**Product**
A full-size, two-legged humanoid robot for vehicle assembly plants. It does jobs laid out for people: it carries totes, holds an inspection lamp and fetches parts.

**Why**
Our customers can't rebuild their lines around a fixed robot. They want one machine that walks between stations and uses the aisles, benches and handles already there.

**Volume**
- 100 a year

**Targets**
- Carries 7.5 kg in each hand while walking
- At most 1.9 m tall, upright
- Passes a 0.7 m gap with its arms at its sides
- At most 85 kg without load
- Puts its palms at any height from 0.8 m (bench) to 1.7 m (shelf)
- Works for 2 hours on a charge
- Sees its own work, the floor just ahead, and both sides

**Must fit**
- 48 V battery system, like the plants' other vehicles
- Lamp handles of 30 mm diameter, and ordinary tote handles
- The plant's overhead hoist, for commissioning and repair

**Safety and service**
- An emergency stop on the robot, within reach of a person beside it, takes power from every drive. The legs must not fold when it is pressed.
- A plant fitter can replace a failed joint on site, from a small stock of spares.

**Environment**
- Dry halls with level floors

**Our shop and suppliers**
Machining, sheet metal, welding, printing, moulding, painting and electronics assembly, with outside suppliers for castings, forgings, extrusions, gears, springs, motors, sensors and rubber.

# The design

**What the loads come to**

I budget 76 kg for the robot. With 15 kg in its hands it weighs 91 × 9.81 = 893 N, and in walking one foot carries all of it. For landings I allow three times that, 2.7 kN, in the leg frames. Each hand carries 74 N, 644 mm from the shoulder's pitch axis with the arm straight.

The benches and shelves set the proportions. The thigh is 360 mm, the shin 375 mm and the ankle 98 mm above the floor. With 143 mm of hip and 380 mm of trunk above them, the shoulder is at 1.36 m.

**A stiff trunk instead of a waist**

A waist joint would help the robot turn at a bench. But the hips already yaw 40° each way and the robot can step round, so I leave the waist out and make the trunk one box. A deck carries two 14 mm side plates. A neck beam, a front tray and a back plate brace them. The battery stands between the side plates, over the hips.

That leaves 41 driven joints: 12 in the legs, 14 in the arms, 12 in the hands and 3 in the neck.

**Four drive sizes for 29 body joints**

A single size would make the simplest spares. Sized for the knee, its motor and reducer weigh 1.87 kg, and 29 of them 54 kg. A special drive for each joint would fill the fitter's shelf. Four sizes bring motors, reducers and brakes to about 23.5 kg.

| Size | Joints | Continuous / peak, N m |
|---|---|---|
| Hip | hip roll, hip pitch, knee | 85 / 250 |
| Limb | hip yaw, ankles, shoulder pitch and roll | 45 / 107 |
| Arm | upper-arm twist, elbow | 29 / 70 |
| Wrist | forearm twist, wrist, neck | 10 / 26 |

Each has a frameless motor, a strain wave reducer with a crossed roller bearing, and a hollow shaft. A planetary gearbox with 5 arcminutes of play at the shoulder would let the palm wander by 0.9 mm.

**Hips held on both sides**

The roll drive sits in the pelvis plate, behind the leg, and a lug with a ball bearing supports the front of its sleeve. The yaw drive stands in that sleeve and turns a fork. The thigh hangs in the fork between the pitch drive's output and a bearing on the drive's back. Held on the output side alone, a landing would bend that joint with 2.7 kN × 56 mm = 150 N m.

On one leg, hip roll needs about 893 × 0.102 = 91 N m, for part of each stride. A 15 kg load held 0.45 m ahead puts 66 N m on hip pitch. The yaw axis is upright, so weight puts almost no torque on it, though its bearing carries the load.

**Keeping the knee light**

A drive at the knee is the direct answer. But its 2.04 kg, 360 mm below the hip, adds 0.26 kg m² to the leg's swing. Placed 140 mm below the hip it adds 0.04. So the drive sits high in the thigh, and two stainless rods turn the shin as a parallelogram.

With the knee bent 30° on one leg, the torque is 893 × 0.36 × sin 15° = 83 N m. Deep squats, on both legs, use the peak rating. The rods' lever shrinks from 48 mm at mid-range to 20 mm at full bend, where each carries 6.3 kN at peak torque.

**Two drives share each ankle**

Standing on the toe edge takes 893 × 0.154 = 138 N m. One limb drive gives 107. A hip drive would do it, but would put 1.3 kg more in the shin. Instead two limb drives in the shin work the heel through rods, with 78 mm levers at both ends. Together they pitch the foot, with 90 N m continuous and a limit of 140. The toe edge leaves only 2 N m of that, on a budgeted mass, so I must still calculate whether rods and gears bear a higher limit. Against each other they roll it, with 45 continuous and 80 peak. Standing on the sole's side edge takes 893 × 0.063 = 56 N m.

**What the arms can hold, and for how long**

Seven axes let the hand reach a handle from any side. A straight, level arm puts 74 × 0.644 = 48 N m on the shoulder, and about 16 more from its own weight. That is above the continuous rating and well below the peak. With the forearm level, the load puts 31 N m on the elbow and, turned sideways, on the upper-arm twist. A level hand puts 16 N m on wrist pitch and 11 on wrist roll. The forearm twist sees about 14.5 with the wrist fully bent. These are postures for moments.

Steady carrying has the forearm 40° from vertical and the hand hanging. The load then puts 74 × 0.172 = 13 N m on the elbow and about 2 on the wrist. The neck holds only the head, some 3 N m.

In each hand four lead-screw actuators bend the fingers, and two worm gearmotors swing and bend the thumb. A tote handle 25 mm from the knuckles puts 18.5 N × 25 mm = 0.46 N m on each finger, against 0.5 continuous.

**Milled bones, moulded and printed skin**

Frames are milled from 7075-T6. At 100 robots a year casting tools would serve few pieces, and the bearing seats need machining anyway. Drive housings and shafts are turned. Tray, back plate and computer cradle are cut from 5052 sheet.

The large covers, shoulder rings and foot covers are moulded in PC-ABS, with 2.5 to 3 mm walls and draft on the flanks; only the backpack's flat sides need slides. Small covers, palms and fingers are printed in PA12, which allows hollow pieces with inner posts. A print can come out some 0.2 mm tight, so the closed pocket of the thumb's own motor leaves 0.15 mm a side; with 0.05 the motor could jam. Visor and light guides are printed resin, and the soles are 12 mm rubber.

**Power, sensing and cables**

Motors, reducers, brakes, bearings, battery, computers, cameras and force sensors are bought. Five fused branches leave the power board, one for each limb and one for the neck. Each carries 48 V and a CAN pair from drive to drive, and crosses most joints through their hollow shafts. Loops outside the arms' twist joints would wind up over 200° of travel.

The stop button stands on the backpack, 1.38 m up. It opens the contactor, which cuts every drive and leaves the computers on.

**Building and opening it**

Drives are built and calibrated aside. The trunk comes first, then the legs from the hip down, the electrics, the arms, neck and head, and last most of the covers. A drive slides into its ring back first and is held by screws at its flange. The knee journals are bonded into their bearings, since no press tool reaches the inner rings once the shin is on. To part a knee, the fitter warms it.

**Check against the brief**

The model that follows has neither the stop's timer nor the cooler brake switch yet; both hold up its release.

- **100 a year:** the processes suit it. Moulds are not costed; their price must be compared with printing before they are ordered.
- **7.5 kg in each hand:** to be tested in walking, once the leg frames' stress and fatigue under the landing load are calculated. By calculation the arms hold it steadily in the carrying posture, and outstretched only for moments.
- **Height:** met, about 1.73 m.
- **0.7 m gap:** 0.58 m across the upper arms leaves 60 mm a side for sway in walking. To be tested.
- **Mass:** not shown yet. The budget of 76 kg is 9 kg under the limit, but the pieces' masses have to be added up.
- **Palm heights:** met. Upright, the palms reach from 0.71 m to above 1.9 m.
- **2 hours:** 960 Wh at 480 W gives 2.0 h with no reserve. The ankle brakes draw current to stay open, which can push it below 2 hours. Before the test, the power budget must include them, and a larger pack or a lower draw must make up any shortfall.
- **Sight:** one depth camera in the face, one in the apron, and four cameras at the ears. Coverage is to be tested.
- **48 V:** met by the 48 V, 20 Ah pack. Whether the plant's chargers suit its 5 A charge port is a question for the buyer.
- **Handles:** met for the 30 mm lamp, on which the fingers close at 76° of their 85°. Tote grip is to be tested. The fingers have 8% to spare only with the load shared evenly, so their worst share in walking must be found first, and stronger actuators fitted if it is too high.
- **Hoist:** met, with a spreader bar and two small shackles. Two M8 eyes, 218 mm apart, take a straight pull of 140 kg each, against the 76 kg budgeted for the whole robot. Slots that only cleared their rings, with 2.5 mm on each side, would let no hook in. So the openings in the back cover reach to the shoulder rings, and leave 21 mm on the inner side of each eye and 16 mm on the outer. The ends of a shackle with a 6 mm pin, some 13 mm across, pass beside the eye and through its 20 mm hole. The head must face ahead to stay clear of the slings.
- **Stop:** the power cut is met, and so is the reach, with the button 0.29 m in from the outside of the arms, but a safe stop in mid-stride is missed. Brakes hold hip roll, hip pitch, knee and ankles; their torque is not specified yet, and must be set from the joint loads above and is to be tested. With free ankles even a standing robot could tip over, so the four ankle drives have the shoulder drives' brake, 4 × 70 g = 0.28 kg in all. In mid-stride locked joints alone don't save it. The button must first make the robot halt on both feet, and a timer independent of the computers must cut the power after a set time, even if it hasn't halted. The timer's circuit on the power board and the button's line to the motion computer have to be worked out. The set time is to be tested, and every drive stays live for as long.
- **Spares:** four drive sizes cover the body. Exchange on site is to be tested: some cables are threaded through the shafts and bedded in silicone, and the knee and ankle journals are bonded. The thumb motors are bonded in too, so a failed hand is changed whole.
- **Dry halls:** met. The drives' rear caps are open at the plugs, so it must stay dry.

One more weak spot: the brake's switch on the larger drive boards is estimated to run far too hot. If it burns out, its brake can close in mid-stride and the robot fall, so before release it needs a transistor with lower losses, its heat measured on the board.

design.py (build123d, millimetres) builds the pieces and their assembly, and ends with product, the parts list, where each made piece names the folder of its shop programs. Its other words: bodies: what moves as one, the first standing still; joins: how the copies of a body hold; joints: a tree, each at 0 in the pose drawn; loops: pins that close a linkage; couples: gears, screws, belts and cables; order: each copy with the way it comes from, and how far; show: about six seconds of the product at work; yearly: how many are made in a year; spec: the ratings, loads, sizes and flows of such a product; drives: what moves each axis; tools: tool points with their payload; balances: it walks, flies, swims or balances; harnesses: wires and cables with their ends, holds and runs, cut to length. Part 1 of 5:

FILE: design.py
"""It stands facing -x;
its links are drawn facing -y, with their left at +x."""

import functools
import math
from collections import defaultdict, namedtuple

from build123d import *


# ---------------------------------------------------------------- skeleton
HIP_X = 102  # each hip from the middle; the torso's origin lies between the hip roll axes
HIP_DROP = 143  # hip roll axis to hip pitch axis
THIGH, SHIN, ANKLE_HEIGHT = 360, 375, 98
SHOULDER_X, SHOULDER_Y, SHOULDER_Z = 240, -8, 380
SHOULDER_RISE = 26  # the roll axis passes above the pitch axis
UPPER_ARM, FOREARM, WRIST = 252, 206, 62
ELBOW_AHEAD = 13  # the elbow axis passes before both twist axes, so that the arm folds until its shells are near
NECK_Y, NECK_ROLL_Z, NECK_PITCH_Z = -3, 415, 575

HIP_BEND, KNEE_BEND, HEAD_BOW = 31, 61, 25
ARM_POSE = {1: (-29, 6, 15, 74, 19, -15, 4), -1: (17, 36, -12, 65, 42, 16, 28)}  # pitch, roll, twist, elbow, twist, wrist pitch, wrist roll
HAND_POSE = {1: (52, 55, 15), -1: (76, 72, 8)}  # fingers, thumb swing, thumb bend

WALL, SEAM = 2.5, 0.5  # of the shells
PILOT = 2  # how deep a link's recess takes a drive's output
LEAD_IN = 0.5  # the chamfer of each seat
PRESS, GLUE, SLIP, BOND, EASY = 0.02, 0.06, 0.04, 0.03, 0.2  # on the diameter; BOND is the play for retaining compound
K5, N6, PIN_PRESS = 0.01, 0.01, 0.03  # a ball bearing's seats, on a shaft and in a bore; a steel pin in reamed nylon

# ---------------------------------------------------------------- standard parts
# ISO 4762, class 12.9, each set with threadlocker: pitch, head diameter, key; ISO 273 clearance hole; counterbore
Screw = namedtuple("Screw", "pitch head key clear sink")
SCREW = {2: Screw(0.4, 3.8, 1.5, 2.4, 4.4), 2.5: Screw(0.45, 4.5, 2, 2.9, 5.1), 3: Screw(0.5, 5.5, 2.5, 3.4, 6.1), 4: Screw(0.7, 7, 3, 4.5, 7.6),
         5: Screw(0.8, 8.5, 4, 5.5, 9.2), 6: Screw(1, 10, 5, 6.6, 11), 8: Screw(1.25, 13, 6, 9, 14)}
Tapping = namedtuple("Tapping", "head pilot")  # ISO 7049
TAPPING = {2.2: Tapping(4.2, 1.7), 2.9: Tapping(5.5, 2.3)}
SMALL_WAY, LARGE_WAY = 11, 14  # holes for cable bushes
LENGTHS = (4, 5, 6, 8, 10, 12, 14, 16, 18, 20, 22, 25, 30, 35, 40, 45, 50)
# ISO 15 ball bearings: bore, outside, width
BEARING = {6800: (10, 19, 5), 6802: (15, 24, 5), 6803: (17, 26, 5), 6805: (25, 37, 7), 6807: (35, 47, 7), 6809: (45, 58, 7), 6001: (12, 28, 8)}

# ---------------------------------------------------------------- the four sizes of drive
# Depths run back from the output face. The ratings are those of the motor times the ratio at 75%, and within the reducer's own.
Drive = namedtuple("Drive", [
    "name", "flange", "body", "circle", "bolt", "bolts", "ties",  # outside diameters; the circle of mounting screws and of the drive's own screws
    "boss", "out_circle", "out_bolt", "out_bolts", "race",  # the output
    "ring", "gear", "seat", "pitch", "size", "ratio",  # depths behind the crossed roller bearing, the gear and the flange; the gear
    "motor", "stator", "air_gap", "bearing", "tube", "way",  # motor diameter, length and bore; rotor bearing; encoder tube and its bore
    "brake", "brake_length", "post_circle", "cap_bolt", "board", "idler", "plug", "plug_at",
    "rated", "peak", "speed", "grams"])  # N m, degrees a second; grams of reducer, motor and brake
HIP = Drive("Hip", 114, 96, 105, 4, 8, 4, 86, 76, 5, 12, 94, 19, 34, 42, 81, 32, 50, 90, 26, 60, 6805, 19, 15, 64, 10, 82, 3, 1.6, 6809, "Micro-Fit", 14.5, 85, 250, 480, (1250, 620, 170))
LIMB = Drive("Limb", 80, 64, 72, 3, 6, 3, 56, 46, 4, 8, 62, 14, 25, 30, 51, 20, 100, 60, 19, 38, 6803, 12.5, 10, 42, 8, 54, 2.5, 1.6, 6809, "Micro-Fit", 14.5, 45, 107, 360, (480, 220, 70))
ARM = Drive("Arm", 68, 54, 61, 3, 6, 3, 42, 31, 4, 6, 50, 13, 23, 28, 44, 17, 120, 50, 16, 34, 6802, 10.5, 8, 34, 8, 44, 2, 1.6, 6807, "Nano-Fit", 12, 29, 70, 240, (330, 110, 45))
SMALL = Drive("Wrist", 54, 42, 48, 2.5, 4, 2, 33, 25, 3, 4, 38, 10, 18, 22, 36, 14, 100, 38, 14, 24, 6800, 7.5, 5.5, 0, 0, 32.5, 2, 1.6, None, "Nano-Fit", 12, 10, 26, 300, (150, 55, 0))
DRIVES = (HIP, LIMB, ARM, SMALL)
LEAD = 3  # the output stands so far before the drive's front
END_TURN = 3  # of the windings, at each end of the stack
END_FLOAT = 0.1  # behind the rear rotor bearing, so that the stack can't clamp it
CAP_HEIGHT, CAP_SPIGOT, CAP_ROOF = 6, 1.5, 1.5
PHASE_ANGLES, BRAKE_ANGLE = (250, 270, 290), 45
LAMPS = {HIP: (-3, 30), LIMB: (-3, 27.5), ARM: (-3, 20.5), SMALL: (6.5, 14.5)}  # each board's status lamp, under a hole in the cap
DOWEL = 2.6  # the pin that clocks a link on an output

Depths = namedtuple("Depths", "shield motor wall pocket magnets board cap rear stub")


def depths(d):
    """Where each storey of a drive begins, behind its output face."""
    width = BEARING[d.bearing][2]
    shield = d.gear - 1.5
    motor = shield + width + 1.5
    wall = motor + d.stator + 0.5
    pocket = wall + width + 1
    magnets = pocket + d.brake_length + 0.5
    board = magnets + 5.5
    rear = board + d.board + CAP_HEIGHT
    return Depths(shield, motor, wall, pocket, magnets, board, board + d.board, rear, rear + (BEARING[d.idler][2] + 1 if d.idler else 0))


# ---------------------------------------------------------------- ways of drawing
TOP = Plane.XY  # sketch in x, y; levels are z
SIDE = Plane.YZ  # sketch in y, z; levels are x
FRONT = Plane.XZ  # sketch in x, z; levels are -y
CUT, KEEP = Mode.SUBTRACT, Mode.INTERSECT
FAR = 600


def sin(a):
    return math.sin(math.radians(a))


def cos(a):
    return math.cos(math.radians(a))


def polar(r, a, at=(0, 0)):
    return (at[0] + r * cos(a), at[1] + r * sin(a))


def circle_of(diameter, count, first=None, at=(0, 0)):
    """Evenly spaced places; unless told otherwise they straddle the lowest point."""
    first = 270 + 180 / count if first is None else first
    return [polar(diameter / 2, first + 360 * k / count, at) for k in range(count)]


def both(points):
    """The points and their mirror images in the second axis."""
    return [*points, *[(-p[0], *p[1:]) for p in reversed(points) if p[0]]]


def corners(u, v):
    return [(u, v), (-u, v), (-u, -v), (u, -v)]


def belt(*wheels):
    """The face inside a belt laid anticlockwise round wheels (u, v, r); a negative r is a hollow, and 0 a sharp corner."""
    spans = []
    for (u, v, r), (p, q, s) in zip(wheels, wheels[1:] + wheels[:1]):
        out = math.degrees(math.atan2(q - v, p - u) - math.acos((r - s) / math.hypot(p - u, q - v)))
        spans.append((polar(r, out, (u, v)), polar(s, out, (p, q)), out))
    edges = []
    for (u, v, r), (_, start, a), (end, onward, b) in zip(wheels, spans[-1:] + spans[:-1], spans):
        if r:
            sweep = (b - a) % 360 if r > 0 else -((a - b) % 360)
            edges.append(Edge.make_three_point_arc(start, polar(r, a + sweep / 2, (u, v)), end))
        if math.dist(end, onward) > 1e-6:
            edges.append(Edge.make_line(end, onward))
    return Face(Wire(edges))


def outline(*points, r=0):
    """The face inside a polygon; its corners are rounded by r, or by a point's third number."""
    if sum(a[0] * b[1] - a[1] * b[0] for a, b in zip(points, points[1:] + points[:1])) < 0:
        points = points[::-1]
    wheels = []
    for a, b, c in zip(points[-1:] + points[:-1], points, points[1:] + points[:1]):
        before, after = (Vector(a[:2]) - Vector(b[:2])).normalized(), (Vector(c[:2]) - Vector(b[:2])).normalized()
        radius, turn = b[2] if len(b) > 2 else r, after.cross(before).Z
        centre = Vector(b[:2]) + (before + after) * (radius / abs(turn) if radius else 0)
        wheels.append((centre.X, centre.Y, math.copysign(radius, turn)))
    return belt(*wheels)


def box(u0, u1, v0, v1, r=0):
    return outline((u0, v0), (u1, v0), (u1, v1), (u0, v1), r=r)


def disc(diameter, at=(0, 0)):
    return Pos(*at) * Face(Wire.make_circle(diameter / 2))


def slot(a, b, width):
    return belt((*a, width / 2), (*b, width / 2))


def prism(plane, face, start, end):
    return Solid.extrude(plane.offset(start) * face, plane.z_dir * (end - start))


def pad(plane, faces, start=-FAR, end=FAR, mode=Mode.ADD):
    """Extrudes sketches between two levels."""
    faces = faces if isinstance(faces, list) else [faces]
    extrude([plane.offset(start) * f for f in faces], amount=abs(end - start), dir=plane.z_dir * (end - start), mode=mode)


def pocket(plane, faces, start=-FAR, end=FAR):
    pad(plane, faces, start, end, CUT)


def trim(plane, face, start=-FAR, end=FAR):
    pad(plane, face, start, end, KEEP)


def holes(plane, diameter, places, start=-FAR, end=FAR):
    pocket(plane, [disc(diameter, p) for p in places], start, end)


def tapped(plane, size, places, start, end):
    """Blind tapped holes; the tap drill goes two and a half pitches further."""
    pitch = SCREW[size].pitch
    holes(plane, size, places, start, end)
    holes(plane, round(size - pitch + 0.001, 2 if size < 3 else 1), places, end, end + math.copysign(2.5 * pitch, end - start))


def counterbored(plane, size, places, under, head, top):
    """Screw holes that begin at the level under, with the head's seat at head, open as far as top."""
    holes(plane, SCREW[size].clear, places, under, head)
    holes(plane, SCREW[size].sink, places, head, top)


def turned(*points, plane=TOP, mode=Mode.ADD):
    """Revolves a half section of (diameter, level) about the plane's normal; a third number chamfers that corner."""
    section = []
    for a, b, c in zip(points[-1:] + points[:-1], points, points[1:] + points[:1]):
        a, corner, c = (Vector(p[0] / 2, 0, p[1]) for p in (a, b, c))
        section += [corner + (p - corner).normalized() * b[2] for p in (a, c)] if len(b) > 2 else [corner]
    revolve(plane * Face(Wire.make_polygon(section)), Axis(plane.origin, plane.z_dir), mode=mode)


def bore(plane, diameter, at, mouth, floor, either_way=False):
    """A bore with a lead-in at its mouth."""
    lead = math.copysign(LEAD_IN, floor - mouth)
    end = [(diameter, floor - lead), (diameter + 2 * LEAD_IN, floor)] if either_way else [(diameter, floor)]
    turned((0, mouth), (diameter + 2 * LEAD_IN, mouth), (diameter, mouth + lead), *end, (0, floor), plane=plane.shift_origin(plane.from_local_coords(at)), mode=CUT)


def tube(outside, inside, start, end, mode=Mode.ADD):
    turned((inside, start), (outside, start), (outside, end), (inside, end), mode=mode)


def mirrored(make):
    with BuildPart() as p:
        add(mirror(make(), Plane.YZ, mode=Mode.PRIVATE))
    return p.part


# ---------------------------------------------------------------- sculpted bodies
def eased(points, ease, level=0):
    """A closed outline whose corners are blended over the share ease of their sides."""
    spots, edges = [Vector(u, v, level) for u, v in points], []
    for k, b in enumerate(spots):
        a, c, here, there = spots[k - 1], spots[(k + 1) % len(spots)], ease[k], ease[(k + 1) % len(spots)]
        if here:
            edges.append(Edge.make_bezier(b + (a - b) * here, b, b + (c - b) * here))
        if here + there < 0.999:
            edges.append(Edge.make_line(b + (c - b) * here, c + (b - c) * there))
    return Wire(edges)


def even(rows, count):
    """Rows at even steps, on curves that pass through the given ones and never overshoot them."""
    steps = [math.hypot(b[0] - a[0], max(abs(v - u) for u, v in zip(a[1:], b[1:]))) for a, b in zip(rows, rows[1:])]
    rates = [[(v - u) / h for u, v in zip(a, b)] for a, b, h in zip(rows, rows[1:], steps)]
    slopes = [rates[0], *([2 * p * q / (p + q) if p * q > 0 else 0 for p, q in zip(a, b)] for a, b in zip(rates, rates[1:])), rates[-1]]
    out = []
    for i in range(count):
        s, k = i * sum(steps) / (count - 1), 0
        while k < len(steps) - 1 and s > steps[k]:
            s, k = s - steps[k], k + 1
        t, h = s / steps[k], steps[k]
        out.append([(1 + 2 * t) * (1 - t) ** 2 * a + t * (1 - t) ** 2 * h * p + t * t * (3 - 2 * t) * b + t * t * (t - 1) * h * q
                    for a, b, p, q in zip(rows[k], rows[k + 1], slopes[k], slopes[k + 1])])
    return out


def inset(points, widths):
    """An anticlockwise polygon with each side moved in by its width."""
    ways = [(Vector(b) - Vector(a)).normalized() for a, b in zip(points, points[1:] + points[:1])]
    moved = [Vector(p) + (ways[k] * widths[k - 1] - ways[k - 1] * widths[k]) / ways[k - 1].cross(ways[k]).Z for k, p in enumerate(points)]
    return [(p.X, p.Y) for p in moved]


def hull(rows, half, ease, wall=0, count=10, plane=TOP, shut=(False, False)):
    """A symmetric loft. Each row is a level and the sizes from which half() gives the corners of one side, front to back.
    With wall it is the room inside, which runs past each end that isn't shut."""
    rows = even(rows, count)
    ease = [f for _, f in both([(p[0], f) for p, f in zip(half(*rows[0][1:]), ease)])]
    rings = [(row[0], both(half(*row[1:]))) for row in rows]
    sections = []
    for k, (level, points) in enumerate(rings):
        if wall:
            (low, under), (high, over) = rings[max(k - 1, 0)], rings[min(k + 1, count - 1)]
            slopes = []
            for i in range(len(points)):
                j = (i + 1) % len(points)
                shift = (Vector(over[i]) + Vector(over[j]) - Vector(under[i]) - Vector(under[j])) / 2
                slopes.append(shift.cross((Vector(points[j]) - Vector(points[i])).normalized()).Z / (high - low))
            rise = wall * slopes[0] / math.hypot(1, slopes[0])
            if k in (0, count - 1):
                inward = 1 if k == 0 else -1
                rise = inward * wall if shut[k > 0] else (-inward * 0.5 if abs(slopes[0]) < 1.5 else rise)
            level, points = level + rise, inset(points, [wall * math.hypot(1, s) - s * rise for s in slopes])
        sections.append(plane * eased(points, ease, level))
    return Solid.make_loft(sections)


def only_largest(part):
    """Drops the crumbs that trimming leaves beside a shell."""
    return max(part.solids(), key=lambda solid: solid.volume)


# ---------------------------------------------------------------- standard parts
def make_screw(size, length):
    s = SCREW[size]
    with BuildPart() as p:
        turned((0, -length), (size, -length, size / 8), (size, 0), (s.head, 0), (s.head, size, size / 10), (0, size))
        pocket(TOP, outline(*circle_of(s.key / cos(30), 6)), 0.45 * size, size)
    return p.part


def make_countersunk_screw():
    """ISO 10642 M3 x 8."""
    with BuildPart() as p:
        turned((0, -8), (3, -8, 0.3), (3, (3 - COUNTERSINK) / 2), (COUNTERSINK, 0), (0, 0))
        pocket(TOP, outline(*circle_of(2 / cos(30), 6)), -1.3, 0)
    return p.part


def make_standoff():
    with BuildPart() as p:
        pad(TOP, outline(*circle_of(5.5 / cos(30), 6)), 0, STANDOFF)
        turned((0, -6), (3, -6, 0.3), (3, 0), (0, 0))
        holes(TOP, 3, [(0, 0)], STANDOFF - 7, STANDOFF)
    return p.part


def make_tapping_screw(size, length):
    head = TAPPING[size].head
    with BuildPart() as p:
        turned((0, -length), (0.2 * size, -length), (size, 0.8 * size - length), (size, 0), (head, 0), (head, 0.48 * size), (0.66 * head, 0.83 * size), (0, 0.83 * size))
        pocket(TOP, box(-0.3, 0.3, -0.5 * size, 0.5 * size) + box(-0.5 * size, 0.5 * size, -0.3, 0.3), 0.4 * size, size)
    return p.part


def make_shoulder_screw(diameter, length, thread):
    """Low head, M8 thread."""
    with BuildPart() as p:
        turned((0, -length - thread), (8, -length - thread, 0.8), (8, -length), (diameter, -length), (diameter, 0), (16, 0), (16, 3, 0.6), (0, 3))
        pocket(TOP, outline(*circle_of(5 / cos(30), 6)), -1, 3)
    return p.part


def make_cable_bush(hole):
    with BuildPart() as p:
        turned((hole - 2.5, -4.5), (hole - GLUE, -4.5), (hole - GLUE, 0), (hole + 2, 0), (hole + 2, 0.8), (hole - 2.5, 0.8))
        fillet(p.edges().filter_by(GeomType.CIRCLE).group_by(SortBy.RADIUS)[0], 1)
    return p.part


def make_inner_ring(number):
    inside, outside, width = BEARING[number]
    race = inside + 0.32 * (outside - inside)
    with BuildPart() as p:
        turned((inside, 0, 0.3), (race, 0), (race, width), (inside, width, 0.3))
    return p.part


def make_outer_ring(number):
    inside, outside, width = BEARING[number]
    race, shield = outside - 0.32 * (outside - inside), inside + 0.32 * (outside - inside) + 0.2
    with BuildPart() as p:
        turned((race, 0), (outside, 0, 0.3), (outside, width, 0.3), (race, width), (race, width - 0.3), (shield, width - 0.3), (shield, 0.3), (race, 0.3))
    return p.part


# ---------------------------------------------------------------- a drive: the output face is z = 0, and the rest lies under it
def mount_places(d, at=(0, 0)):
    return circle_of(d.circle, d.bolts, at=at)


def tie_places(d):
    return circle_of(d.circle, d.ties, 90)


def tie_length(d):
    return {HIP: 30, SMALL: 16}.get(d, 20)


def output_places(d, at=(0, 0)):
    return circle_of(d.out_circle, d.out_bolts, at=at)


def dowel_place(d, at=(0, 0)):
    return polar(d.out_circle / 2, 90, at)


def post_places(d):
    return circle_of(d.post_circle, 4)


def phase_places(d):
    return [polar(d.motor / 2 - 4, a) for a in PHASE_ANGLES]


def brake_places(d):
    return [polar(d.brake / 2 - 1.8, BRAKE_ANGLE + turn) for turn in (-5, 5)]


def magnet_ring(d):
    """Outside diameters of the output's and of the motor's encoder magnet."""
    return BEARING[d.bearing][0] + 4, BEARING[d.bearing][0] + 13


def spigot_play(d):
    return 2 * SLIP if d is HIP else SLIP


def shaft_seat(d, play=0):
    """The rotor shaft's section at its ends, where a flat drives the wave generator and the brake."""
    across, flat = BEARING[d.bearing][0], 0.5 if d is SMALL else 1
    return (disc(across + K5 + play) & box(-across, across, -across, (across + play) / 2 - flat)).faces()[0]


def board_room(d):
    """The pocket on each side of the board, which leaves four posts."""
    room = disc(d.motor - 2) - [disc(2 * d.cap_bolt + 1.5, p) for p in post_places(d)]
    room = room.faces()[0]
    return room.fillet_2d(1.7, [v for v in room.vertices() if abs(v.Y) > 0.01])


def housing_section(d):
    z, (_, seat, width) = depths(d), BEARING[d.bearing]
    stack_end, well, end = z.motor + d.stator - END_TURN, max(d.brake + GLUE, magnet_ring(d)[1] + 1), z.cap + CAP_SPIGOT
    return [(d.motor + 1, -d.gear, 0.3), (d.flange, -d.gear, 0.4), (d.flange, -d.seat, 0.4), (d.body - EASY, -d.seat), (d.body - EASY, -end, 0.5),
            (d.motor, -end, 0.3), (d.motor, -z.board), (well, -z.board), (well, -z.pocket), (seat - 2, -z.pocket), (seat - 2, -z.wall - width - END_FLOAT),
            (seat - N6, -z.wall - width - END_FLOAT), (seat - N6, -z.wall, 0.3), (d.motor - 2, -z.wall), (d.motor - 2, -stack_end), (d.motor, -stack_end),
            (d.motor, 0.5 - z.motor), (d.motor + 1, 0.5 - z.motor)]


def make_housing(d):
    z = depths(d)
    with BuildPart() as p:
        turned(*housing_section(d))
        pocket(TOP, board_room(d), -z.board, 3 - z.board)
        holes(TOP, SCREW[d.bolt].clear, mount_places(d))
        holes(TOP, d.bolt, tie_places(d))
        holes(TOP, 2.8, phase_places(d), -z.wall, -z.board)
        tapped(TOP, d.cap_bolt, post_places(d), -z.board, 3 * d.cap_bolt - z.board)
    return p.part


def shield_section(d):
    z, (_, seat, width) = depths(d), BEARING[d.bearing]
    rim, back = d.motor + 1 - spigot_play(d), z.shield + width + 1
    return [(seat - 2, -z.shield), (rim, -z.shield, 0.3), (rim, -back, 0.3), (seat - N6, -back, 0.3), (seat - N6, -z.shield - 1), (seat - 2, -z.shield - 1)]


def make_shield(d):
    """Carries the front rotor bearing, and centres the reducer on the housing."""
    with BuildPart() as p:
        turned(*shield_section(d))
    return p.part


def shaft_section(d):
    z, (journal, _, width) = depths(d), BEARING[d.bearing]
    front, shoulder, end = d.ring + 2.5, z.shield + width + 1, z.magnets + 1.3
    return [(d.tube + 0.5, -front), (journal + K5, -front, 0.3), (journal + K5, -shoulder), (journal + 2.5, -shoulder), (journal + 2.5, -z.wall),
            (journal + K5, -z.wall), (journal + K5, -end, 0.3), (d.tube + 0.5, -end)]


def shaft_flats(d):
    z = depths(d)
    return [(-d.ring, -z.shield), *[(6.5 - z.pocket - d.brake_length, -z.board)] * bool(d.brake)]


def make_shaft(d):
    across, level = BEARING[d.bearing][0], shaft_seat(d).bounding_box().max.Y
    with BuildPart() as p:
        turned(*shaft_section(d))
        for start, end in shaft_flats(d):
            pocket(TOP, box(-across, across, level, across), start, end)
    return p.part


def tube_section(d):
    end = depths(d).magnets + 3.5
    return [(d.way, -1, 0.4), (d.tube + 2, -1), (d.tube + 2, -2.5), (d.tube - 0.2, -2.5), (d.tube - 0.2, -end), (d.way, -end, 0.4)]


def make_tube(d):
    """Turns with the output, carries its encoder magnet, and shields the cable from the rotor."""
    with BuildPart() as p:
        turned(*tube_section(d))
    return p.part


def cap_section(d):
    z = depths(d)
    section = [(d.way + 1, -z.cap), (d.motor - spigot_play(d), -z.cap, 0.3), (d.motor - spigot_play(d), -z.cap - CAP_SPIGOT), (d.body - EASY, -z.cap - CAP_SPIGOT), (d.body - EASY, -z.rear, 0.5)]
    if d.idler:
        stub = BEARING[d.idler][0]
        section += [(stub + 3, -z.rear), (stub + 3, -z.rear - 1), (stub + K5, -z.rear - 1), (stub + K5, -z.stub, 0.4), (stub - 3, -z.stub, 0.4), (stub - 3, -z.rear)]
    return [*section, (d.way + 1, -z.rear, 0.5)]


def make_cap(d):
    z = depths(d)
    reach, half = (d.plug_at + 5, 6) if d.plug == "Micro-Fit" else (d.plug_at + 3.5, 4)
    with BuildPart() as p:
        turned(*cap_section(d))
        pocket(TOP, board_room(d), -z.cap, CAP_ROOF - z.rear)
        pocket(TOP, box(-reach, reach, -half, half, 1.7), -z.cap, -z.rear)
        counterbored(TOP, d.cap_bolt, post_places(d), -z.cap, d.cap_bolt - z.rear, -z.rear)
        holes(TOP, 2.2, [LAMPS[d]], CAP_ROOF - z.rear, -z.rear)
    return p.part


def make_drive_board(d):
    """Its underside, with the encoders, faces the motor."""
    with BuildPart() as p:
        tube(d.motor - 0.4, d.way + 1, 0, d.board)
        holes(TOP, d.cap_bolt + 0.2, [(x, -y) for x, y in post_places(d)])
        holes(TOP, 1.3, [(x, -y) for x, y in phase_places(d)])
        if d.brake:
            holes(TOP, 0.9, [(x, -y) for x, y in brake_places(d)])
    return p.part


def make_stator(d):
    """Wound and potted; its three phase pins are soldered into the board."""
    z = depths(d)
    front, back = -z.motor, -z.motor - d.stator
    with BuildPart() as p:
        turned((d.air_gap + 1, front), (d.motor - 3, front, 1), (d.motor - 3, front - END_TURN), (d.motor - GLUE, front - END_TURN), (d.motor - GLUE, back + END_TURN),
               (d.motor - 3, back + END_TURN), (d.motor - 3, back, 1), (d.air_gap + 1, back))
        pad(TOP, [disc(1.2, at) for at in phase_places(d)], back, -z.cap - 1)
    return p.part


def make_rotor(d):
    z, hub = depths(d), BEARING[d.bearing][0] + 2.5 + GLUE
    front, back = -z.motor - END_TURN + 1, -z.motor - d.stator + END_TURN - 1
    with BuildPart() as p:
        tube(d.air_gap, hub, front, back)
    return p.part


def make_bearing_ring(d):
    """Outer ring of the crossed roller bearing."""
    with BuildPart() as p:
        turned((d.race, -LEAD), (d.flange, -LEAD, 0.5), (d.flange, -d.ring, 0.4), (d.race, -d.ring))
        counterbored(TOP, d.bolt, mount_places(d), -d.ring, -LEAD - d.bolt - 0.5, -LEAD)
        counterbored(TOP, d.bolt, tie_places(d), -d.ring, tie_length(d) + 0.5 - d.seat, -LEAD)
    return p.part


def output_thread(d):
    return min(2.5 * d.out_bolt, d.ring - 2)


def make_output(d):
    """Inner ring of the crossed roller bearing, which is the output flange."""
    with BuildPart() as p:
        turned((d.tube + 2.4, 0), (d.boss - SLIP, 0, 0.4), (d.boss - SLIP, -LEAD - 2.5), (d.race - 0.2, -LEAD - 2.5), (d.race - 0.2, 0.5 - d.ring),
               (d.tube - 0.2 + GLUE, 0.5 - d.ring), (d.tube - 0.2 + GLUE, -2.5), (d.tube + 2.4, -2.5))
        holes(TOP, d.out_bolt, output_places(d), 0, -output_thread(d))
        pad(TOP, disc(DOWEL - 0.1, dowel_place(d)), 0, 2)
    return p.part


def make_lip_seal(d):
    """As it is made: its rim is larger than its seat, and its lip smaller than the output."""
    rim, lip = d.race + 0.2, d.boss - 0.5
    with BuildPart() as p:
        turned((rim, -LEAD), (rim, -LEAD - 2.2), (d.race - 1.6, -LEAD - 2.2), (d.race - 1.6, -LEAD - 0.8), (lip, -LEAD - 1.8), (lip, -LEAD - 1), (d.boss + 2, -LEAD))
    return p.part


def make_circular_spline(d):
    z = depths(d)
    with BuildPart() as p:
        turned((d.pitch + 4, -d.ring), (d.flange, -d.ring, 0.4), (d.flange, -d.gear, 0.4), (d.motor + 1, -d.gear), (d.motor + 1, -z.shield),
               (d.pitch + 0.2, -z.shield), (d.pitch + 0.2, -d.ring - 2.5), (d.pitch + 4, -d.ring - 2.5))
        holes(TOP, SCREW[d.bolt].clear, mount_places(d) + tie_places(d))
    return p.part


def make_flexspline(d):
    end = 0.5 - depths(d).shield
    with BuildPart() as p:
        turned((d.tube + 1, 0.5 - d.ring), (d.pitch * 0.6, 0.5 - d.ring), (d.pitch * 0.6, -d.ring - 0.5), (d.pitch, -d.ring - 0.5), (d.pitch, end),
               (d.pitch - 1.6, end), (d.pitch - 1.6, -d.ring - 1.3), (d.tube + 1, -d.ring - 1.3))
    return p.part


def make_wave_generator(d):
    with BuildPart() as p:
        pad(TOP, disc(d.pitch - 1.8), -d.ring - 2.5, 0.5 - depths(d).shield)
        pocket(TOP, shaft_seat(d, BOND))
    return p.part


def make_brake(d):
    """Coil, springs, armature and counter plate; its two pins are soldered into the board."""
    z, journal = depths(d), BEARING[d.bearing][0]
    end = -z.pocket - d.brake_length
    with BuildPart() as p:
        turned((journal + 5, -z.pocket), (d.brake, -z.pocket), (d.brake, end), (journal + 5, end), (journal + 5, end + 1), (d.brake - 6, end + 1),
               (d.brake - 6, end + 2.9), (journal + 5, end + 2.9))
        pad(TOP, [disc(0.8, at) for at in brake_places(d)], end, -z.cap - 1)
    return p.part


def make_brake_disc(d):
    journal, end = BEARING[d.bearing][0], -depths(d).pocket - d.brake_length
    with BuildPart() as p:
        pad(TOP, disc(journal + 4), end, end + 6)
        pad(TOP, disc(d.brake - 7), end + 1.2, end + 2.7)
        pocket(TOP, shaft_seat(d, BOND))
    return p.part


def make_motor_magnet(d):
    z, (inner, outer), hub = -depths(d).magnets, magnet_ring(d), BEARING[d.bearing][0] + K5 + GLUE
    with BuildPart() as p:
        turned((hub, z), (outer, z), (outer, z - 3.5), (inner + 1, z - 3.5), (inner + 1, z - 1.3), (hub, z - 1.3))
    return p.part


def make_output_magnet(d):
    z = -depths(d).magnets
    with BuildPart() as p:
        tube(magnet_ring(d)[0], d.tube - 0.2 + GLUE, z - 1.8, z - 3.5)
    return p.part


def drive_seat(plane, d, at, mouth, far, either_way=False):
    """The bore and the tapped holes that take a drive, through a plate."""
    bore(plane, d.body, at, mouth, far, either_way)
    holes(plane, d.bolt, mount_places(d, at), mouth, far)


def output_seat(plane, d, face, way, head, top, at=(0, 0), places=None, dowels=None):
    """What a link needs to go on an output that looks along way (1 or -1) at the level face: recess, dowel hole and screw holes."""
    bore(plane, d.boss, at, face - way * PILOT, face)
    holes(plane, DOWEL, dowels or [dowel_place(d, at)], face, top)
    if head == top:
        holes(plane, SCREW[d.out_bolt].clear, places or output_places(d, at), face, top)
    else:
        counterbored(plane, d.out_bolt, places or output_places(d, at), face, head, top)


# ---------------------------------------------------------------- skin of the torso
PARTING = SHOULDER_Y  # chest and back meet here
FLANK_DRAFT = 4
# height, front, half width of the breast panel, where the flank begins, half width
CHEST = [(-20, -99, 72, -58, 148), (40, -108, 76, -64, 152), (110, -116, 78, -68, 154), (190, -123, 80, -72, 156), (260, -129, 84, -76, 165), (320, -131, 94, -82, 172),
         (365, -128, 118, -90, 170), (410, -113, 126, -84, 166), (450, -85, 124, -60, 162), (470, -54, 122, -34, 160), (478, -20, 120, -2, 159), (480, 14, 120, 32, 159)]
# height, back, half width of the back panel, where the flank begins, half width
BACK = [(66, 150, 128, 84, 153), (76, 132, 122, 72, 153), (92, 112, 116, 58, 154), (125, 98, 112, 48, 154), (190, 94, 112, 46, 156), (260, 99, 116, 50, 165), (320, 106, 120, 58, 172),
        (375, 108, 124, 66, 169), (425, 99, 124, 64, 165), (460, 72, 122, 46, 161), (474, 32, 120, 12, 160), (478, 2, 120, -16, 159), (480, -30, 120, -48, 159)]
HEM = [(-140, -9, 0), (-78, -9, 0), (-68, 52, 60), (-38, 77, 50), (200, 77, 0)]  # y, z, radius
APRON = [(100, -8, 50), (140, 62, 0)]  # x, z, radius
RING_D, RING_HOLE, RING_ROOT, RING_FACE = 200, 156, 128, 174
NECK_OPENING = ((-65, 46, 36), (-66, -20, 100), (-56, -103, 30), (56, -103, 30), (66, -20, 100), (65, 46, 36))
EYE_X, EYE_Y = 109, 18  # the lifting eyes stand in openings of the back
EYE_OPENING = [(84, -20, 0), (84, 40, 10), (118, 40, 10), (130, 28, 0), (130, -20, 0)]  # x, y, radius; it runs out into the arm hole, so that a shackle goes in
APRON_WINDOW = (41, 36, 80)  # half width, bottom, top
SHELL_SCREWS = both([(136, 112), (136, 250)])  # x, z: the back is screwed to the chest
INSERT, INSERT_DRAFT = 6.4, 0.5  # the chest's bosses take threaded inserts
BACK_WALL = 3  # the melt has far to run round the window
BACK_SCREWS = both([(96, 135), (96, 345)])
BACK_WINDOW = (86, 104, 376)  # under the backpack
SIDE_PORT_Z = 141
FRAME_X, FRAME_THICK = 116, 14  # outer face of the torso's side plates
FRAME_FRONT, FRAME_BACK, TRAY = -52, 66, 4.76
PACK_HALF, PACK_BACK, PACK_BOTTOM, PACK_EDGE = 120, 206, 82, 12
PACK_SIDE = [(60, PACK_BOTTOM - 2, 0), (PACK_BACK, PACK_BOTTOM + 1, 14), (PACK_BACK, 392, 42), (60, 424, 0)]
PACK_SCREWS = [(118, 124), (122, 285)]  # y, z, on each side
STOP_Y, STOP_HOLE = 148, 22.5  # IEC 60947-5-1 panel hole


def flank(half, y, way):
    return (half + way * (y - PARTING) * math.tan(math.radians(FLANK_DRAFT)), y)


@functools.cache
def chest_hull(wall=0):
    return hull(CHEST, lambda front, panel, side, half: [(0, front - 2), (panel, front + 4), flank(half, side, 1), flank(half, 80, 1)], (0.5, 0.1, 0.22, 0), wall, 22)


@functools.cache
def back_hull(wall=0):
    return hull(BACK, lambda back, panel, side, half: [flank(half, -90, -1), flank(half, side, -1), (panel, back - 2), (0, back + 1)], (0, 0.3, 0.25, 0.5), wall, 24)


def torso_openings():
    """Hem, arm holes, neck and side ports: all that chest and back have in common."""
    ring = disc(RING_D + 2 * SEAM, (SHOULDER_Y, SHOULDER_Z))
    return [prism(SIDE, outline(*HEM, (200, -60), (-140, -60)), -FAR, FAR), prism(SIDE, ring, RING_ROOT, FAR), prism(SIDE, ring, -FAR, -RING_ROOT),
            prism(TOP, outline(*NECK_OPENING), 415, FAR), prism(SIDE, disc(14, (PARTING, SIDE_PORT_Z)), -FAR, FAR)]


def cone(plane, at, start, end, diameter, draft=0.6):
    """A boss or core pin that has the diameter at start and swells toward end."""
    base = Plane(plane.from_local_coords((*at, start)), z_dir=plane.z_dir * (end - start))
    return Solid.make_cone(diameter / 2, diameter / 2 + abs(end - start) * math.tan(math.radians(draft)), abs(end - start), base)


def apron_window(grow=0):
    half, bottom, top = APRON_WINDOW
    return outline((-half + 4 - grow, bottom - grow, 12 + grow), (half - 4 + grow, bottom - grow, 12 + grow), (half + grow, top + grow, 5 + grow), (-half - grow, top + grow, 5 + grow))


def chest_tools():
    """Bosses that stand in the chest's room, and its openings."""
    bosses = [cone(FRONT, at, SEAM - PARTING, 140, INSERT + 3.6) - cone(FRONT, at, SEAM - PARTING, 140, INSERT - PRESS, -INSERT_DRAFT) for at in SHELL_SCREWS]
    return bosses, [*torso_openings(), prism(FRONT, apron_window(), 60, FAR), prism(FRONT, outline(*both([*APRON, (200, 62), (200, -60)])), 40, FAR)]


def back_tools():
    half, bottom, top = BACK_WINDOW
    seat = FRAME_BACK + TRAY
    bosses = [cone(FRONT, at, SEAM - PARTING, -160, 10.5) for at in SHELL_SCREWS] + [cone(FRONT, at, -seat, -160, 10.5) for at in BACK_SCREWS]
    wells = [cone(FRONT, at, -PARTING - 2.5, -160, 6.2) for at in SHELL_SCREWS] + [cone(FRONT, at, -seat - 3, -160, 6.2) for at in BACK_SCREWS]
    pins = [prism(FRONT, disc(3.4, at), -PARTING + 2, -PARTING - 3) for at in SHELL_SCREWS] + [prism(FRONT, disc(3.4, at), 1 - seat, -seat - 4) for at in BACK_SCREWS]
    return bosses, pins, wells, [*torso_openings(), prism(FRONT, box(-half, half, bottom, top, 12), -40, -FAR),
                                 *[prism(TOP, outline(*[(s * x, y, r) for x, y, r in EYE_OPENING]), 440, FAR) for s in (1, -1)]]


def make_chest():
    bosses, openings = chest_tools()
    with BuildPart() as p:
        add(chest_hull())
        add(chest_hull(WALL).cut(*bosses), mode=CUT)
        pocket(FRONT, box(-FAR, FAR, -FAR, FAR), SEAM - PARTING, -FAR)
        add(openings, mode=CUT)
    return p.part


def make_back():
    bosses, pins, wells, openings = back_tools()
    with BuildPart() as p:
        add(back_hull())
        add(back_hull(BACK_WALL).cut(*bosses), mode=CUT)
        pocket(FRONT, box(-FAR, FAR, -FAR, FAR), SEAM - PARTING, FAR)
        add(pins + wells + openings, mode=CUT)
    return p.part


RING_SCREWS, RING_FLOOR = circle_of(112, 4), 3


def ring_skin():
    """The face that shows, as radius and height, from the outer skirt in to the floor."""
    face, r, hole = RING_FACE - FRAME_X, RING_D / 2, RING_HOLE / 2
    return [(r, RING_ROOT - FRAME_X + 1), (r - 0.8, face - 3, 16), (hole + 0.4, face + 0.3, 4), (hole - 0.4, 21), (hole - 9, RING_FLOOR)]


def make_shoulder_ring():
    """The rolled rim of the arm hole, with a floor that is screwed to the frame. Its axis is z, from the frame's face."""
    (r, root), (outer, shoulder, _), (inner, lip, _), (waist, low), (floor, _) = skin = ring_skin()
    hole = LIMB.flange / 2 + 3
    section = outline((hole, 0), (floor + 1.4, 0), (waist + WALL, low - 0.6), (inner + WALL, lip - WALL - 0.3, 2), (outer - WALL, shoulder - WALL + 0.3, 14), (r - WALL, root), *skin, (hole, RING_FLOOR))
    with BuildPart() as p:
        revolve(Plane.XZ * section, Axis.Z)
        holes(TOP, SCREW[3].clear, RING_SCREWS)
    return p.part


COLLAR_D, COLLAR_BOTTOM, COLLAR_TOP = 76, 464, 552
WELL_SCREWS = both([(58, NECK_Y)])
BEAM_TOP = 446


def make_neck_well():
    """The dark dish under the chin."""
    def rim(shrink):
        return outline(*[(*at, corner[2] - shrink) for at, corner in zip(inset([at[:2] for at in NECK_OPENING], [shrink] * 6), NECK_OPENING)])

    floor = [(-110, 416, 0), (-84, 441, 60), (-46, 464, 40), (-16, 470, 60), (70, 468, 0)]
    skyline = [(70, 469, 0), (32, 473, 0), (-2, 478, 60), (-54, 470, 90), (-86, 450, 90), (-110, 420, 0)]
    with BuildPart() as p:
        pad(SIDE, outline(*floor, *[(y, z - WALL, r) for y, z, r in reversed(floor)]), -80, 80)
        add(prism(SIDE, outline(*floor, *skyline), -80, 80) - prism(TOP, rim(SEAM + 2), 400, FAR))
        pad(TOP, [disc(9, at) for at in WELL_SCREWS], BEAM_TOP, 468)
        trim(TOP, rim(SEAM))
        pocket(TOP, box(-52, 52, NECK_Y - 40, NECK_Y + 40, 39), 440, FAR)
        counterbored(TOP, 3, WELL_SCREWS, BEAM_TOP, BEAM_TOP + 4, FAR)
    return p.part


def pack_solid(wall, half, taper):
    side = inset([at[:2] for at in PACK_SIDE], [wall] * 4)
    body = prism(SIDE, outline(*[(*at, max(corner[2] - wall, 0)) for at, corner in zip(side, PACK_SIDE)]), -FAR, FAR)
    body &= prism(TOP, outline(*both([(half, 50), (half - taper, PACK_BACK + 10)])), 0, FAR)
    return body.fillet(PACK_EDGE - wall, [e for e in body.edges() if abs(e.center().X) > PACK_HALF - 5 and e.center().Y > 70])


def pack_body():
    return pack_solid(0, PACK_HALF, 0)


def pack_room():
    """Slides form the flat sides, so only the core has draft there."""
    return pack_solid(WALL, PACK_HALF - 1.8, 1.6)


def pack_top():
    """The sloping top of the backpack, at the stop button."""
    (y0, z0, _), (y1, z1, _) = PACK_SIDE[3], PACK_SIDE[2]
    return Plane((0, STOP_Y, z0 + (z1 - z0) * (STOP_Y - y0) / (y1 - y0)), x_dir=(1, 0, 0), z_dir=(0, z0 - z1, y1 - y0))


PORTS = {"network": (134, 339, 17, 15), "USB": (134, 315, 15, 8)}  # y, z, width, height, on the right side
PANEL = {"Charging socket": (-76, 258), "Power button": (-76, 226)}  # x, z in the backpack's back, each in a 16 mm panel hole
STANDOFF = 35  # from the cradle's tabs to the backpack's sides
PACK_RAIL_X = PACK_HALF - WALL - STANDOFF
COUNTERSINK = 6.72  # ISO 10642 M3


def pack_side_cuts(s):
    """The groove round the door, the countersunk holes and, on the right, the sockets' windows."""
    door = outline((86, 118), (170, 118, 16), (167, 356, 16), (86, 375))
    groove = (door - outline((80, 119.2), (168.8, 119.2, 15), (165.8, 355, 15), (80, 375.1))).faces()[0]
    cuts = [prism(SIDE, groove, s * (PACK_HALF - 0.8), s * FAR)]
    for at in PACK_SCREWS:
        cuts.append(cone(SIDE, at, s * (PACK_HALF - (COUNTERSINK - SCREW[3].clear) / 2), s * (PACK_HALF + 1), SCREW[3].clear, 45) + prism(SIDE, disc(SCREW[3].clear, at), s * (PACK_HALF - 5), s * PACK_HALF))
    return cuts + [prism(SIDE, box(y - w / 2, y + w / 2, z - h / 2, z + h / 2, 1), 5 - PACK_HALF, -FAR) for y, z, w, h in PORTS.values() if s < 0]


def make_backpack(stop_hole=True):
    with BuildPart() as p:
        add(pack_body())
        add(pack_room(), mode=CUT)
        add(Pos(0, 1, 0) * back_hull(), mode=CUT)
        pocket(FRONT, box(-FAR, FAR, -FAR, FAR), 0, -70)
        add(pack_side_cuts(1) + pack_side_cuts(-1), mode=CUT)
        if stop_hole:
            holes(pack_top(), STOP_HOLE, [(0, 0)], -10, 10)
        pocket(FRONT, [slot((-70, z), (70, z), 4) for z in (*range(120, 170, 9), *range(290, 340, 9))], 20 - PACK_BACK, -FAR)  # vents
        holes(FRONT, 16.2, list(PANEL.values()), 20 - PACK_BACK, -FAR)
    return only_largest(p.part)


# ---------------------------------------------------------------- skin of the head, drawn bowed, about the neck's pitch axis
# height, front, back, half width of the forehead, half width
HEAD = [(-95, -72, -44, 14, 26), (-91, -84, -32, 21, 38), (-80, -96, -20, 28, 49), (-62, -110, -6, 34, 59), (-22, -137, 18, 44, 73), (18, -166, 39, 51, 83), (46, -176, 49, 53, 87),
        (88, -164, 43, 53, 86), (118, -144, 28, 50, 78), (140, -122, 11, 44, 65), (154, -99, -8, 34, 48), (161, -77, -27, 20, 28), (163, -64, -38, 11, 16)]
EAR = [(-62, -88), (-24, -62), (8, -10), (15, 46), (-2, 98), (-44, 119), (-92, 104), (-128, 58), (-130, 18), (-104, -30), (-82, -66)]
BROW = [(-176, 46), (-147, 26), (-149, 16), (-133, -24)]  # the step from the forehead down to the visor
LIGHT_RING = 3.5  # the light guide round each ear, without its LEDs
HEAD_SEAM = ((-76, 175), (-58, 60))
LEVEL = Plane.XY.rotated((HEAD_BOW, 0, 0))  # the head's own upright
LEVEL_SIDE = Plane(LEVEL.origin, x_dir=LEVEL.y_dir, z_dir=(1, 0, 0))
SHELF_Z, SHELF_THICK, SHELF_HALF = 96, 8, 35
SHELF_FRONT, SHELF_BACK = -88, 30
EAR_SCREWS = [(-15, SHELF_Z), (-55, SHELF_Z)]
HELMET_SCREWS = {-1: (-76, SHELF_Z), 1: (14, SHELF_Z)}
POD_AXIS = ((-28, 42), (-101, -34))  # from its tail to its nose
POD_FACE = ((-107, -7), (-85, -46))  # the slanting face of the nose
POD_X = 95


@functools.cache
def head_hull(wall=0):
    def half(front, back, brow, width):
        long = back - front
        return [(0, front - 0.012 * long), (brow, front + 0.04 * long), (width, front + 0.36 * long), (width + 0.5, front + 0.72 * long), (0.58 * width, back)]

    return hull(HEAD, half, (0.5, 0.22, 0.5, 0.5, 0.5), wall, 24, shut=(True, True))


def brow_step(grow=0):
    points = [(-200, 62.5), *BROW[1:], (-200, -24)][::-1]
    return prism(SIDE, outline(*inset(points, [-grow] * len(points))), -FAR, FAR)


@functools.cache
def head_shell():
    return head_hull().cut(brow_step()).cut(head_hull(WALL).cut(brow_step(WALL)))


def ear_outline(shrink=0):
    return Face(eased(inset(EAR, [shrink] * len(EAR)), [0.5] * len(EAR)))


def face_zone(grow=0):
    points = [(-210, -120), (20, -120), (20, -80), (-50, -40), (-110, 18), (-146, 28.5), (-210, 72.5)]
    return outline(*inset(points, [-grow] * len(points)))


def neck_slot():
    """Room for the collar while the head rises."""
    return prism(SIDE, outline((-41, -120), (110, -120), (110, 30), (30, 42), (-41, 10)), -COLLAR_D / 2 - 3, COLLAR_D / 2 + 3)


def make_helmet(way):
    """way -1: the forehead; 1: the back of the head."""
    (y0, z0), (y1, z1) = [(y + way * SEAM / 2, z) for y, z in HEAD_SEAM]
    y, z = HELMET_SCREWS[way]
    struts = [prism(LEVEL, box(s * SHELF_HALF, s * (SHELF_HALF + 3), y - 6, y + 6), z - 5, 200) for s in (1, -1)]
    with BuildPart() as p:
        add(head_shell())
        add([strut & head_hull(WALL / 2) for strut in struts])
        pocket(SIDE, [ear_outline(), face_zone(0.1)], SHELF_HALF + 5, FAR)
        pocket(SIDE, [ear_outline(), face_zone(0.1)], -FAR, -SHELF_HALF - 5)
        pocket(SIDE, face_zone(0.1))
        add(neck_slot(), mode=CUT)
        trim(SIDE, outline((y0, z0), (y1, z1), (y1, -120), (way * 220, -120), (way * 220, z0)))
        holes(LEVEL_SIDE, SCREW[3].clear, [(y, z)], -SHELF_HALF - 4, SHELF_HALF + 4)
        if way > 0:
            holes(TOP, 5, both([(12, -44)]), 150, FAR)  # sound holes, without their microphones
    return only_largest(p.part)


def brow_plane():
    (y0, z0), (y1, z1) = BROW[:2]
    return Plane((0, (y0 + y1) / 2 + 2, (z0 + z1) / 2 - 1.4), x_dir=(1, 0, 0), z_dir=(0, z1 - z0, y0 - y1))


BROW_LENSES = [(-32, 0), (8, 0), (32, 0)]


def make_visor():
    with BuildPart() as p:
        add(head_shell())
        trim(SIDE, face_zone())
        pocket(SIDE, ear_outline())
        add(neck_slot(), mode=CUT)
        holes(brow_plane(), 9, BROW_LENSES, -6, 3)
    return only_largest(p.part)


def make_light_ring():
    with BuildPart() as p:
        add(head_shell())
        trim(SIDE, ear_outline(0.1), 0, FAR)
        pocket(SIDE, ear_outline(LIGHT_RING))
    return only_largest(p.part)


def pod_plane():
    """x runs along the pod to its camera face, z outward."""
    (y0, z0), (y1, z1) = POD_AXIS
    return Plane((0, y1, z1), x_dir=(0, y1 - y0, z1 - z0), z_dir=(1, 0, 0))


def pod_body(wall=0):
    long, top = math.dist(*POD_AXIS), POD_X - wall
    along, across = (Plane(pod_plane().origin, x_dir=u, z_dir=u.cross(Vector(1, 0, 0))) for u in (pod_plane().x_dir, pod_plane().y_dir))
    body = (prism(across, outline(*both([(36 - wall, 46), (17 - wall, top, 5 - wall)])), -FAR, FAR)
            & prism(along, outline((wall - long - 24, 45), (wall - long + 4, top + 0.5), (40, top + 0.5), (40, 45)), -FAR, FAR))
    return body & prism(pod_face(), box(-60, 60, -60, 60), -2.2 * wall, -FAR)


POD_CAMERA_X = 81


def pod_face():
    """The front of the pod, where its camera looks out."""
    (y0, z0), (y1, z1) = POD_FACE
    return Plane((POD_CAMERA_X, (y0 + y1) / 2, (z0 + z1) / 2), x_dir=(1, 0, 0), z_dir=(0, z1 - z0, y0 - y1))


def make_ear():
    trough = slot((-88, 0), (-50, 0), 17)
    with BuildPart() as p:
        add([head_hull(), pod_body()])
        add(head_hull(WALL).cut(*[prism(LEVEL_SIDE, disc(10, at), SHELF_HALF, FAR) for at in EAR_SCREWS]), mode=CUT)
        add(pod_body(WALL).cut(prism(pod_plane(), slot((-88, 0), (-50, 0), 22), POD_X - 8.5, FAR)), mode=CUT)
        trim(SIDE, ear_outline(LIGHT_RING + 0.1), SHELF_HALF, FAR)
        pocket(pod_plane(), trough, POD_X - 6, FAR)
        holes(pod_plane(), 9, [(-87, 0)], 70, FAR)
        pocket(pod_face(), box(-10, 10, -15, 15, 4), -2.8, 5)
        holes(pod_face(), 9, [(0, 0)], -8, 5)
        counterbored(LEVEL_SIDE, 3, EAR_SCREWS, SHELF_HALF, SHELF_HALF + 3, FAR)
    return only_largest(p.part)


# ---------------------------------------------------------------- skin of the arm
CAP_SCREWS = [(-47, 20), (-45, 40)]  # x, z from the shoulder, on its pitch axis
BRACKET_HALF = 9  # of the plate that carries the shoulder roll drive
# x from the roll axis, half length, top, bottom
CAP = [(-64, 69, 84, -70), (-40, 71, 85, -70), (0, 70, 82, -70), (40, 65, 76, -70)]
CAP_EDGE = [(-70, 95, 0), (-70, 22, 0), (-45, -28, 6), (24, 2, 14), (29, 42, 30), (-3, 95, 0)]


def make_shoulder_cap():
    def body(wall):
        return hull(CAP, lambda half, top, bottom: [(half, bottom), (half + 1, top - 35), (half - 26, top)], (0, 0.3, 0.45), wall, 6, SIDE)

    with BuildPart() as p:
        add(body(0))
        add(body(WALL).cut(*[prism(FRONT, disc(10, at), s * BRACKET_HALF, s * FAR) for at in CAP_SCREWS for s in (1, -1)]), mode=CUT)
        trim(FRONT, outline(*CAP_EDGE))
        for s in (1, -1):
            counterbored(FRONT, 3, CAP_SCREWS, s * BRACKET_HALF, s * (BRACKET_HALF + 4), s * FAR)
        pocket(TOP, slot((-54, -22), (-54, 22), 7), 83.6, FAR)
    return p.part


# height under the shoulder roll axis, half width, half depth
UPPER_SHELL = [(-240, 49, 42), (-195, 48, 43), (-130, 48, 44), (-76, 47, 44), (-66, 44, 42)]
UPPER_EDGE = 37  # the frame's front and back, where the shells' posts land
UPPER_SCREWS = [(0, -108), (0, -170)]


def make_upper_arm_shell(way):
    """way 1: the front, with its vent; -1: the back."""
    def body(wall):
        return hull(UPPER_SHELL, lambda half, deep: [(0, -deep - 1.5), (half - 2, 2 - deep), (half + 1.5, 0), (half - 2, deep - 2), (0, deep + 1.5)], (0.5, 0.48, 0.5, 0.48, 0.5), wall, 12)

    with BuildPart() as p:
        add(body(0))
        add(body(WALL).cut(*[prism(FRONT, disc(10, at), way * UPPER_EDGE, way * FAR) for at in UPPER_SCREWS]), mode=CUT)
        trim(SIDE, outline((-60, -50), (-60, -198), (-22, -198, 14), (8, -218, 30), (60, -236), (60, -50)))
        pocket(FRONT, box(-FAR, FAR, -FAR, FAR), way * SEAM / 2, -way * FAR)
        counterbored(FRONT, 3, UPPER_SCREWS, way * UPPER_EDGE, way * (UPPER_EDGE + 3), way * FAR)
        if way > 0:
            pocket(FRONT, [box(s * 2, s * 27, z, z + 7, 2.5) for s in (1, -1) for z in (-193, -183)], 20, FAR)
    return p.part


# height under the elbow, half width, half depth
FORE_SHELL = [(-234, 35, 45), (-186, 37, 45), (-120, 41, 45), (-76, 42, 43), (-63, 38, 39)]
FORE_HALF = 8  # of the forearm frame's plate
FORE_SCREWS = both([(12, -146)])

def make_forearm_shell(way):
    """way 1: the front; -1: the back, whose screws draw both onto the frame. Each ends in a tongue beside the wrist."""
    def body(wall):
        return hull(FORE_SHELL, lambda half, deep: [(0, -deep - 1.5), (half - 2, 2 - deep), (half + 1.5, 0), (half - 2, deep - 2), (0, deep + 1.5)], (0.5, 0.48, 0.5, 0.48, 0.5), wall, 12)

    with BuildPart() as p:
        add(body(0))
        add(body(WALL).cut(*[prism(FRONT, disc(10, at), way * FORE_HALF, way * FAR) for at in FORE_SCREWS]), mode=CUT)
        pocket(SIDE, outline((-32, -166, 10), (-40, -248), (40, -248), (32, -166, 10)))
        trim(FRONT, outline(*both([(19, -226, 15), (48, -158), (48, -50)])), way * SEAM / 2, way * FAR)
        if way > 0:
            holes(FRONT, TAPPING[2.9].pilot, FORE_SCREWS, FORE_HALF, FORE_HALF + 9)
        else:
            counterbored(FRONT, 3, FORE_SCREWS, -FORE_HALF, -FORE_HALF - 3, -FAR)
    return p.part


# ---------------------------------------------------------------- skin of the leg
THIGH_SEAM = 48
# height under the hip, front, half width of the front panel, where the side begins, half width, back
THIGH_SHELL = [(-330, -76, 26, -46, 73, 86), (-260, -80, 32, -50, 74, 86), (-190, -83, 40, -50, 74, 86), (-120, -84, 48, -50, 74, 87), (-30, -84, 54, -44, 73, 88), (50, -84, 54, -40, 72, 89)]
THIGH_EDGE = [(100, 42, 0), (-32, 22, 18), (-44, -92, 60), (-62, -122, 22), (-100, -124, 0), (-100, -322, 0), (-71, -324, 0), (-18, -204, 70), (56, -152, 90), (100, -112, 0)]
THIGH_FRONT, THIGH_BACK = -72, 74  # the frame's edges, where the shells' posts land
THIGH_HALF, STAY, STAY_THICK = 18, (-28, -272), 2  # two stays of the front shell lie on the frame's sides
THIGH_SCREWS, THIGH_SEAT = {1: both([(8, -112)]), -1: [(0, -50), (0, -100)]}, 3


@functools.cache
def thigh_hull(wall=0):
    def half(front, panel, side, wide, back):
        return [(0, front - 2), (panel, front + 4), (wide - 0.6, side), (wide + 1.2, THIGH_SEAM), (wide + 0.5, THIGH_SEAM + 20), (wide - 14, back)]

    return hull(THIGH_SHELL, half, (0.5, 0.14, 0.16, 0, 0.3, 0.16), wall, 8)


def thigh_tab():
    return outline(*both([(15, -126), (15, -104, 4)]))


def thigh_wells():
    return [cone(FRONT, at, -THIGH_BACK - THIGH_SEAT, -100, 6.2, 1) for at in THIGH_SCREWS[-1]]


def thigh_stay(s):
    (y, z), inner, outer = STAY, THIGH_HALF, THIGH_HALF + STAY_THICK
    plan = [(inner, y + 8), (outer, y + 8), (outer, y - 5), (outer + 0.5, -90), (inner - 0.3, -90), (inner, y - 27)]
    return prism(TOP, outline(*[(s * u, v) for u, v in plan]), z - 20, z + 20) & prism(SIDE, belt((y, z, 6), (-90, z + 14, 0), (-90, z - 14, 0)), -FAR, FAR) & thigh_hull(WALL / 2)


def make_thigh_shell(way, stay_holes=True):
    """way 1: the front, which runs down to the knee and hangs on a tab and two stays; -1: the back."""
    edge = -THIGH_FRONT if way > 0 else -THIGH_BACK
    if way > 0:
        inside = [Solid.extrude_taper(FRONT.offset(edge) * box(-16, 16, -126.5, -120), (0, -16, 0), -1)]
    else:
        inside = [cone(FRONT, at, edge, -100, 10.5, 1) for at in THIGH_SCREWS[way]]
    with BuildPart() as p:
        add(thigh_hull())
        add(thigh_hull(WALL).cut(*inside), mode=CUT)
        trim(SIDE, outline(*THIGH_EDGE))
        pocket(FRONT, box(-FAR, FAR, -FAR, FAR), way * SEAM / 2 - THIGH_SEAM, -way * FAR)
        if way > 0:
            pad(FRONT, thigh_tab(), edge, edge + THIGH_SEAT)
            add([thigh_stay(1), thigh_stay(-1)])
            if stay_holes:
                holes(SIDE, SCREW[3].clear, [STAY])
        else:
            add(thigh_wells(), mode=CUT)
        holes(FRONT, SCREW[3].clear, THIGH_SCREWS[way], edge, edge + way * THIGH_SEAT)
    return p.part


# height under the knee, front, half width
GUARD = [(-332, -52, 34), (-260, -58, 44), (-190, -63, 50), (-70, -71, 56), (0, -75, 55)]
GUARD_EDGE = [(-90, -6, 0), (-90, -324, 0), (-40, -328, 0), (-44, -70, 20), (-64, -8, 0)]
SHIN_EDGE = 46
GUARD_TAB, GUARD_SCREWS = 35, [(-37, -146), (-31, -237)]  # its tabs lie on the sides of the shin


def make_shin_guard():
    def body(wall):
        return hull(GUARD, lambda front, half: [(0, front - 1), (half - 9, front + 3), (half, front + 22), (half + 1, 0)], (0.5, 0.22, 0.25, 0), wall, 6)

    with BuildPart() as p:
        add(body(0))
        add(body(WALL), mode=CUT)
        trim(SIDE, outline(*GUARD_EDGE))
        trim(FRONT, outline(*both([(36, -322, 16), (70, -100), (62, -7, 12)])))
        for s in (1, -1):
            add([prism(SIDE, belt((y, z, 5), (-80, z + 9, 0), (-80, z - 9, 0)), s * GUARD_TAB, s * (GUARD_TAB + 3)) & body(WALL / 2) for y, z in GUARD_SCREWS])
        holes(SIDE, SCREW[3].clear, GUARD_SCREWS)
    return p.part


TOE, HEEL, INSTEP = -154, 102, -22
SOLE_TOP, PLATE_TOP = -86, -76  # under the ankle
# height, toe, heel, half width of the forefoot, of the waist, of the heel
FOOT_SHELL = [(PLATE_TOP, TOE, HEEL, 63, 54, 62), (-64, -152, 101, 62, 53, 61), (-24, -112, 90, 30, 36, 43)]
FOOT_TOP = [(-170, -58, 0), (-48, -27, 8), (-34, -45, 10), (120, -47, 0)]  # y, z, radius
FOOT_SCREWS = both([(30, -112), (43, 45)])


def foot_outline(toe, heel, fore, waist, hind, shrink=0):
    span = INSTEP - toe
    points = both([(0.58 * fore, toe), (fore + 0.3, toe + 0.32 * span), (fore, toe + 0.82 * span), (waist - 2, INSTEP), (hind, 2), (hind - 2, heel - 26), (0.58 * hind, heel)])
    radii = (30, 45, 40, 14, 30, 26, 22)
    return outline(*[(*at, r * fore / 63) for at, r in zip(inset(points, [shrink] * len(points)), radii + radii[::-1])])


def foot_hull(wall=0):
    sides = Solid.make_loft([TOP.offset(z - wall * (z == PLATE_TOP)) * foot_outline(*sizes, 1.2 * wall).outer_wire() for z, *sizes in FOOT_SHELL], True)
    return sides & prism(SIDE, outline(*[(y, z - wall, r) for y, z, r in FOOT_TOP], (120, -90), (-170, -90)), -FAR, FAR)


def make_foot_cover():
    pilot = TAPPING[2.9].pilot
    with BuildPart() as p:
        add(foot_hull())
        add(foot_hull(WALL).cut(*[cone(TOP, at, PLATE_TOP, 0, 6) for at in FOOT_SCREWS]), mode=CUT)
        add(Solid.extrude_taper(TOP.offset(-56) * belt((0, -2, 40), (22, 82, 10), (-22, 82, 10)), (0, 0, 40), 1), mode=CUT)
        add([cone(TOP, at, PLATE_TOP, PLATE_TOP + 20, pilot + 0.1, -0.5) for at in FOOT_SCREWS], mode=CUT)
    return p.part


# ---------------------------------------------------------------- pelvis and torso frame
DECK_UNDER, DECK_TOP = 60, 72
ROLL_FACE = 54  # y of the hip roll drives' output
PELVIS_FRONT, PELVIS_BACK = ROLL_FACE + HIP.seat, ROLL_FACE + HIP.seat + 22
LUG_BACK, LUG_FRONT = -50, -64
PELVIS_SCREWS = both([(20, PELVIS_FRONT + 11), (52, PELVIS_FRONT + 11)])
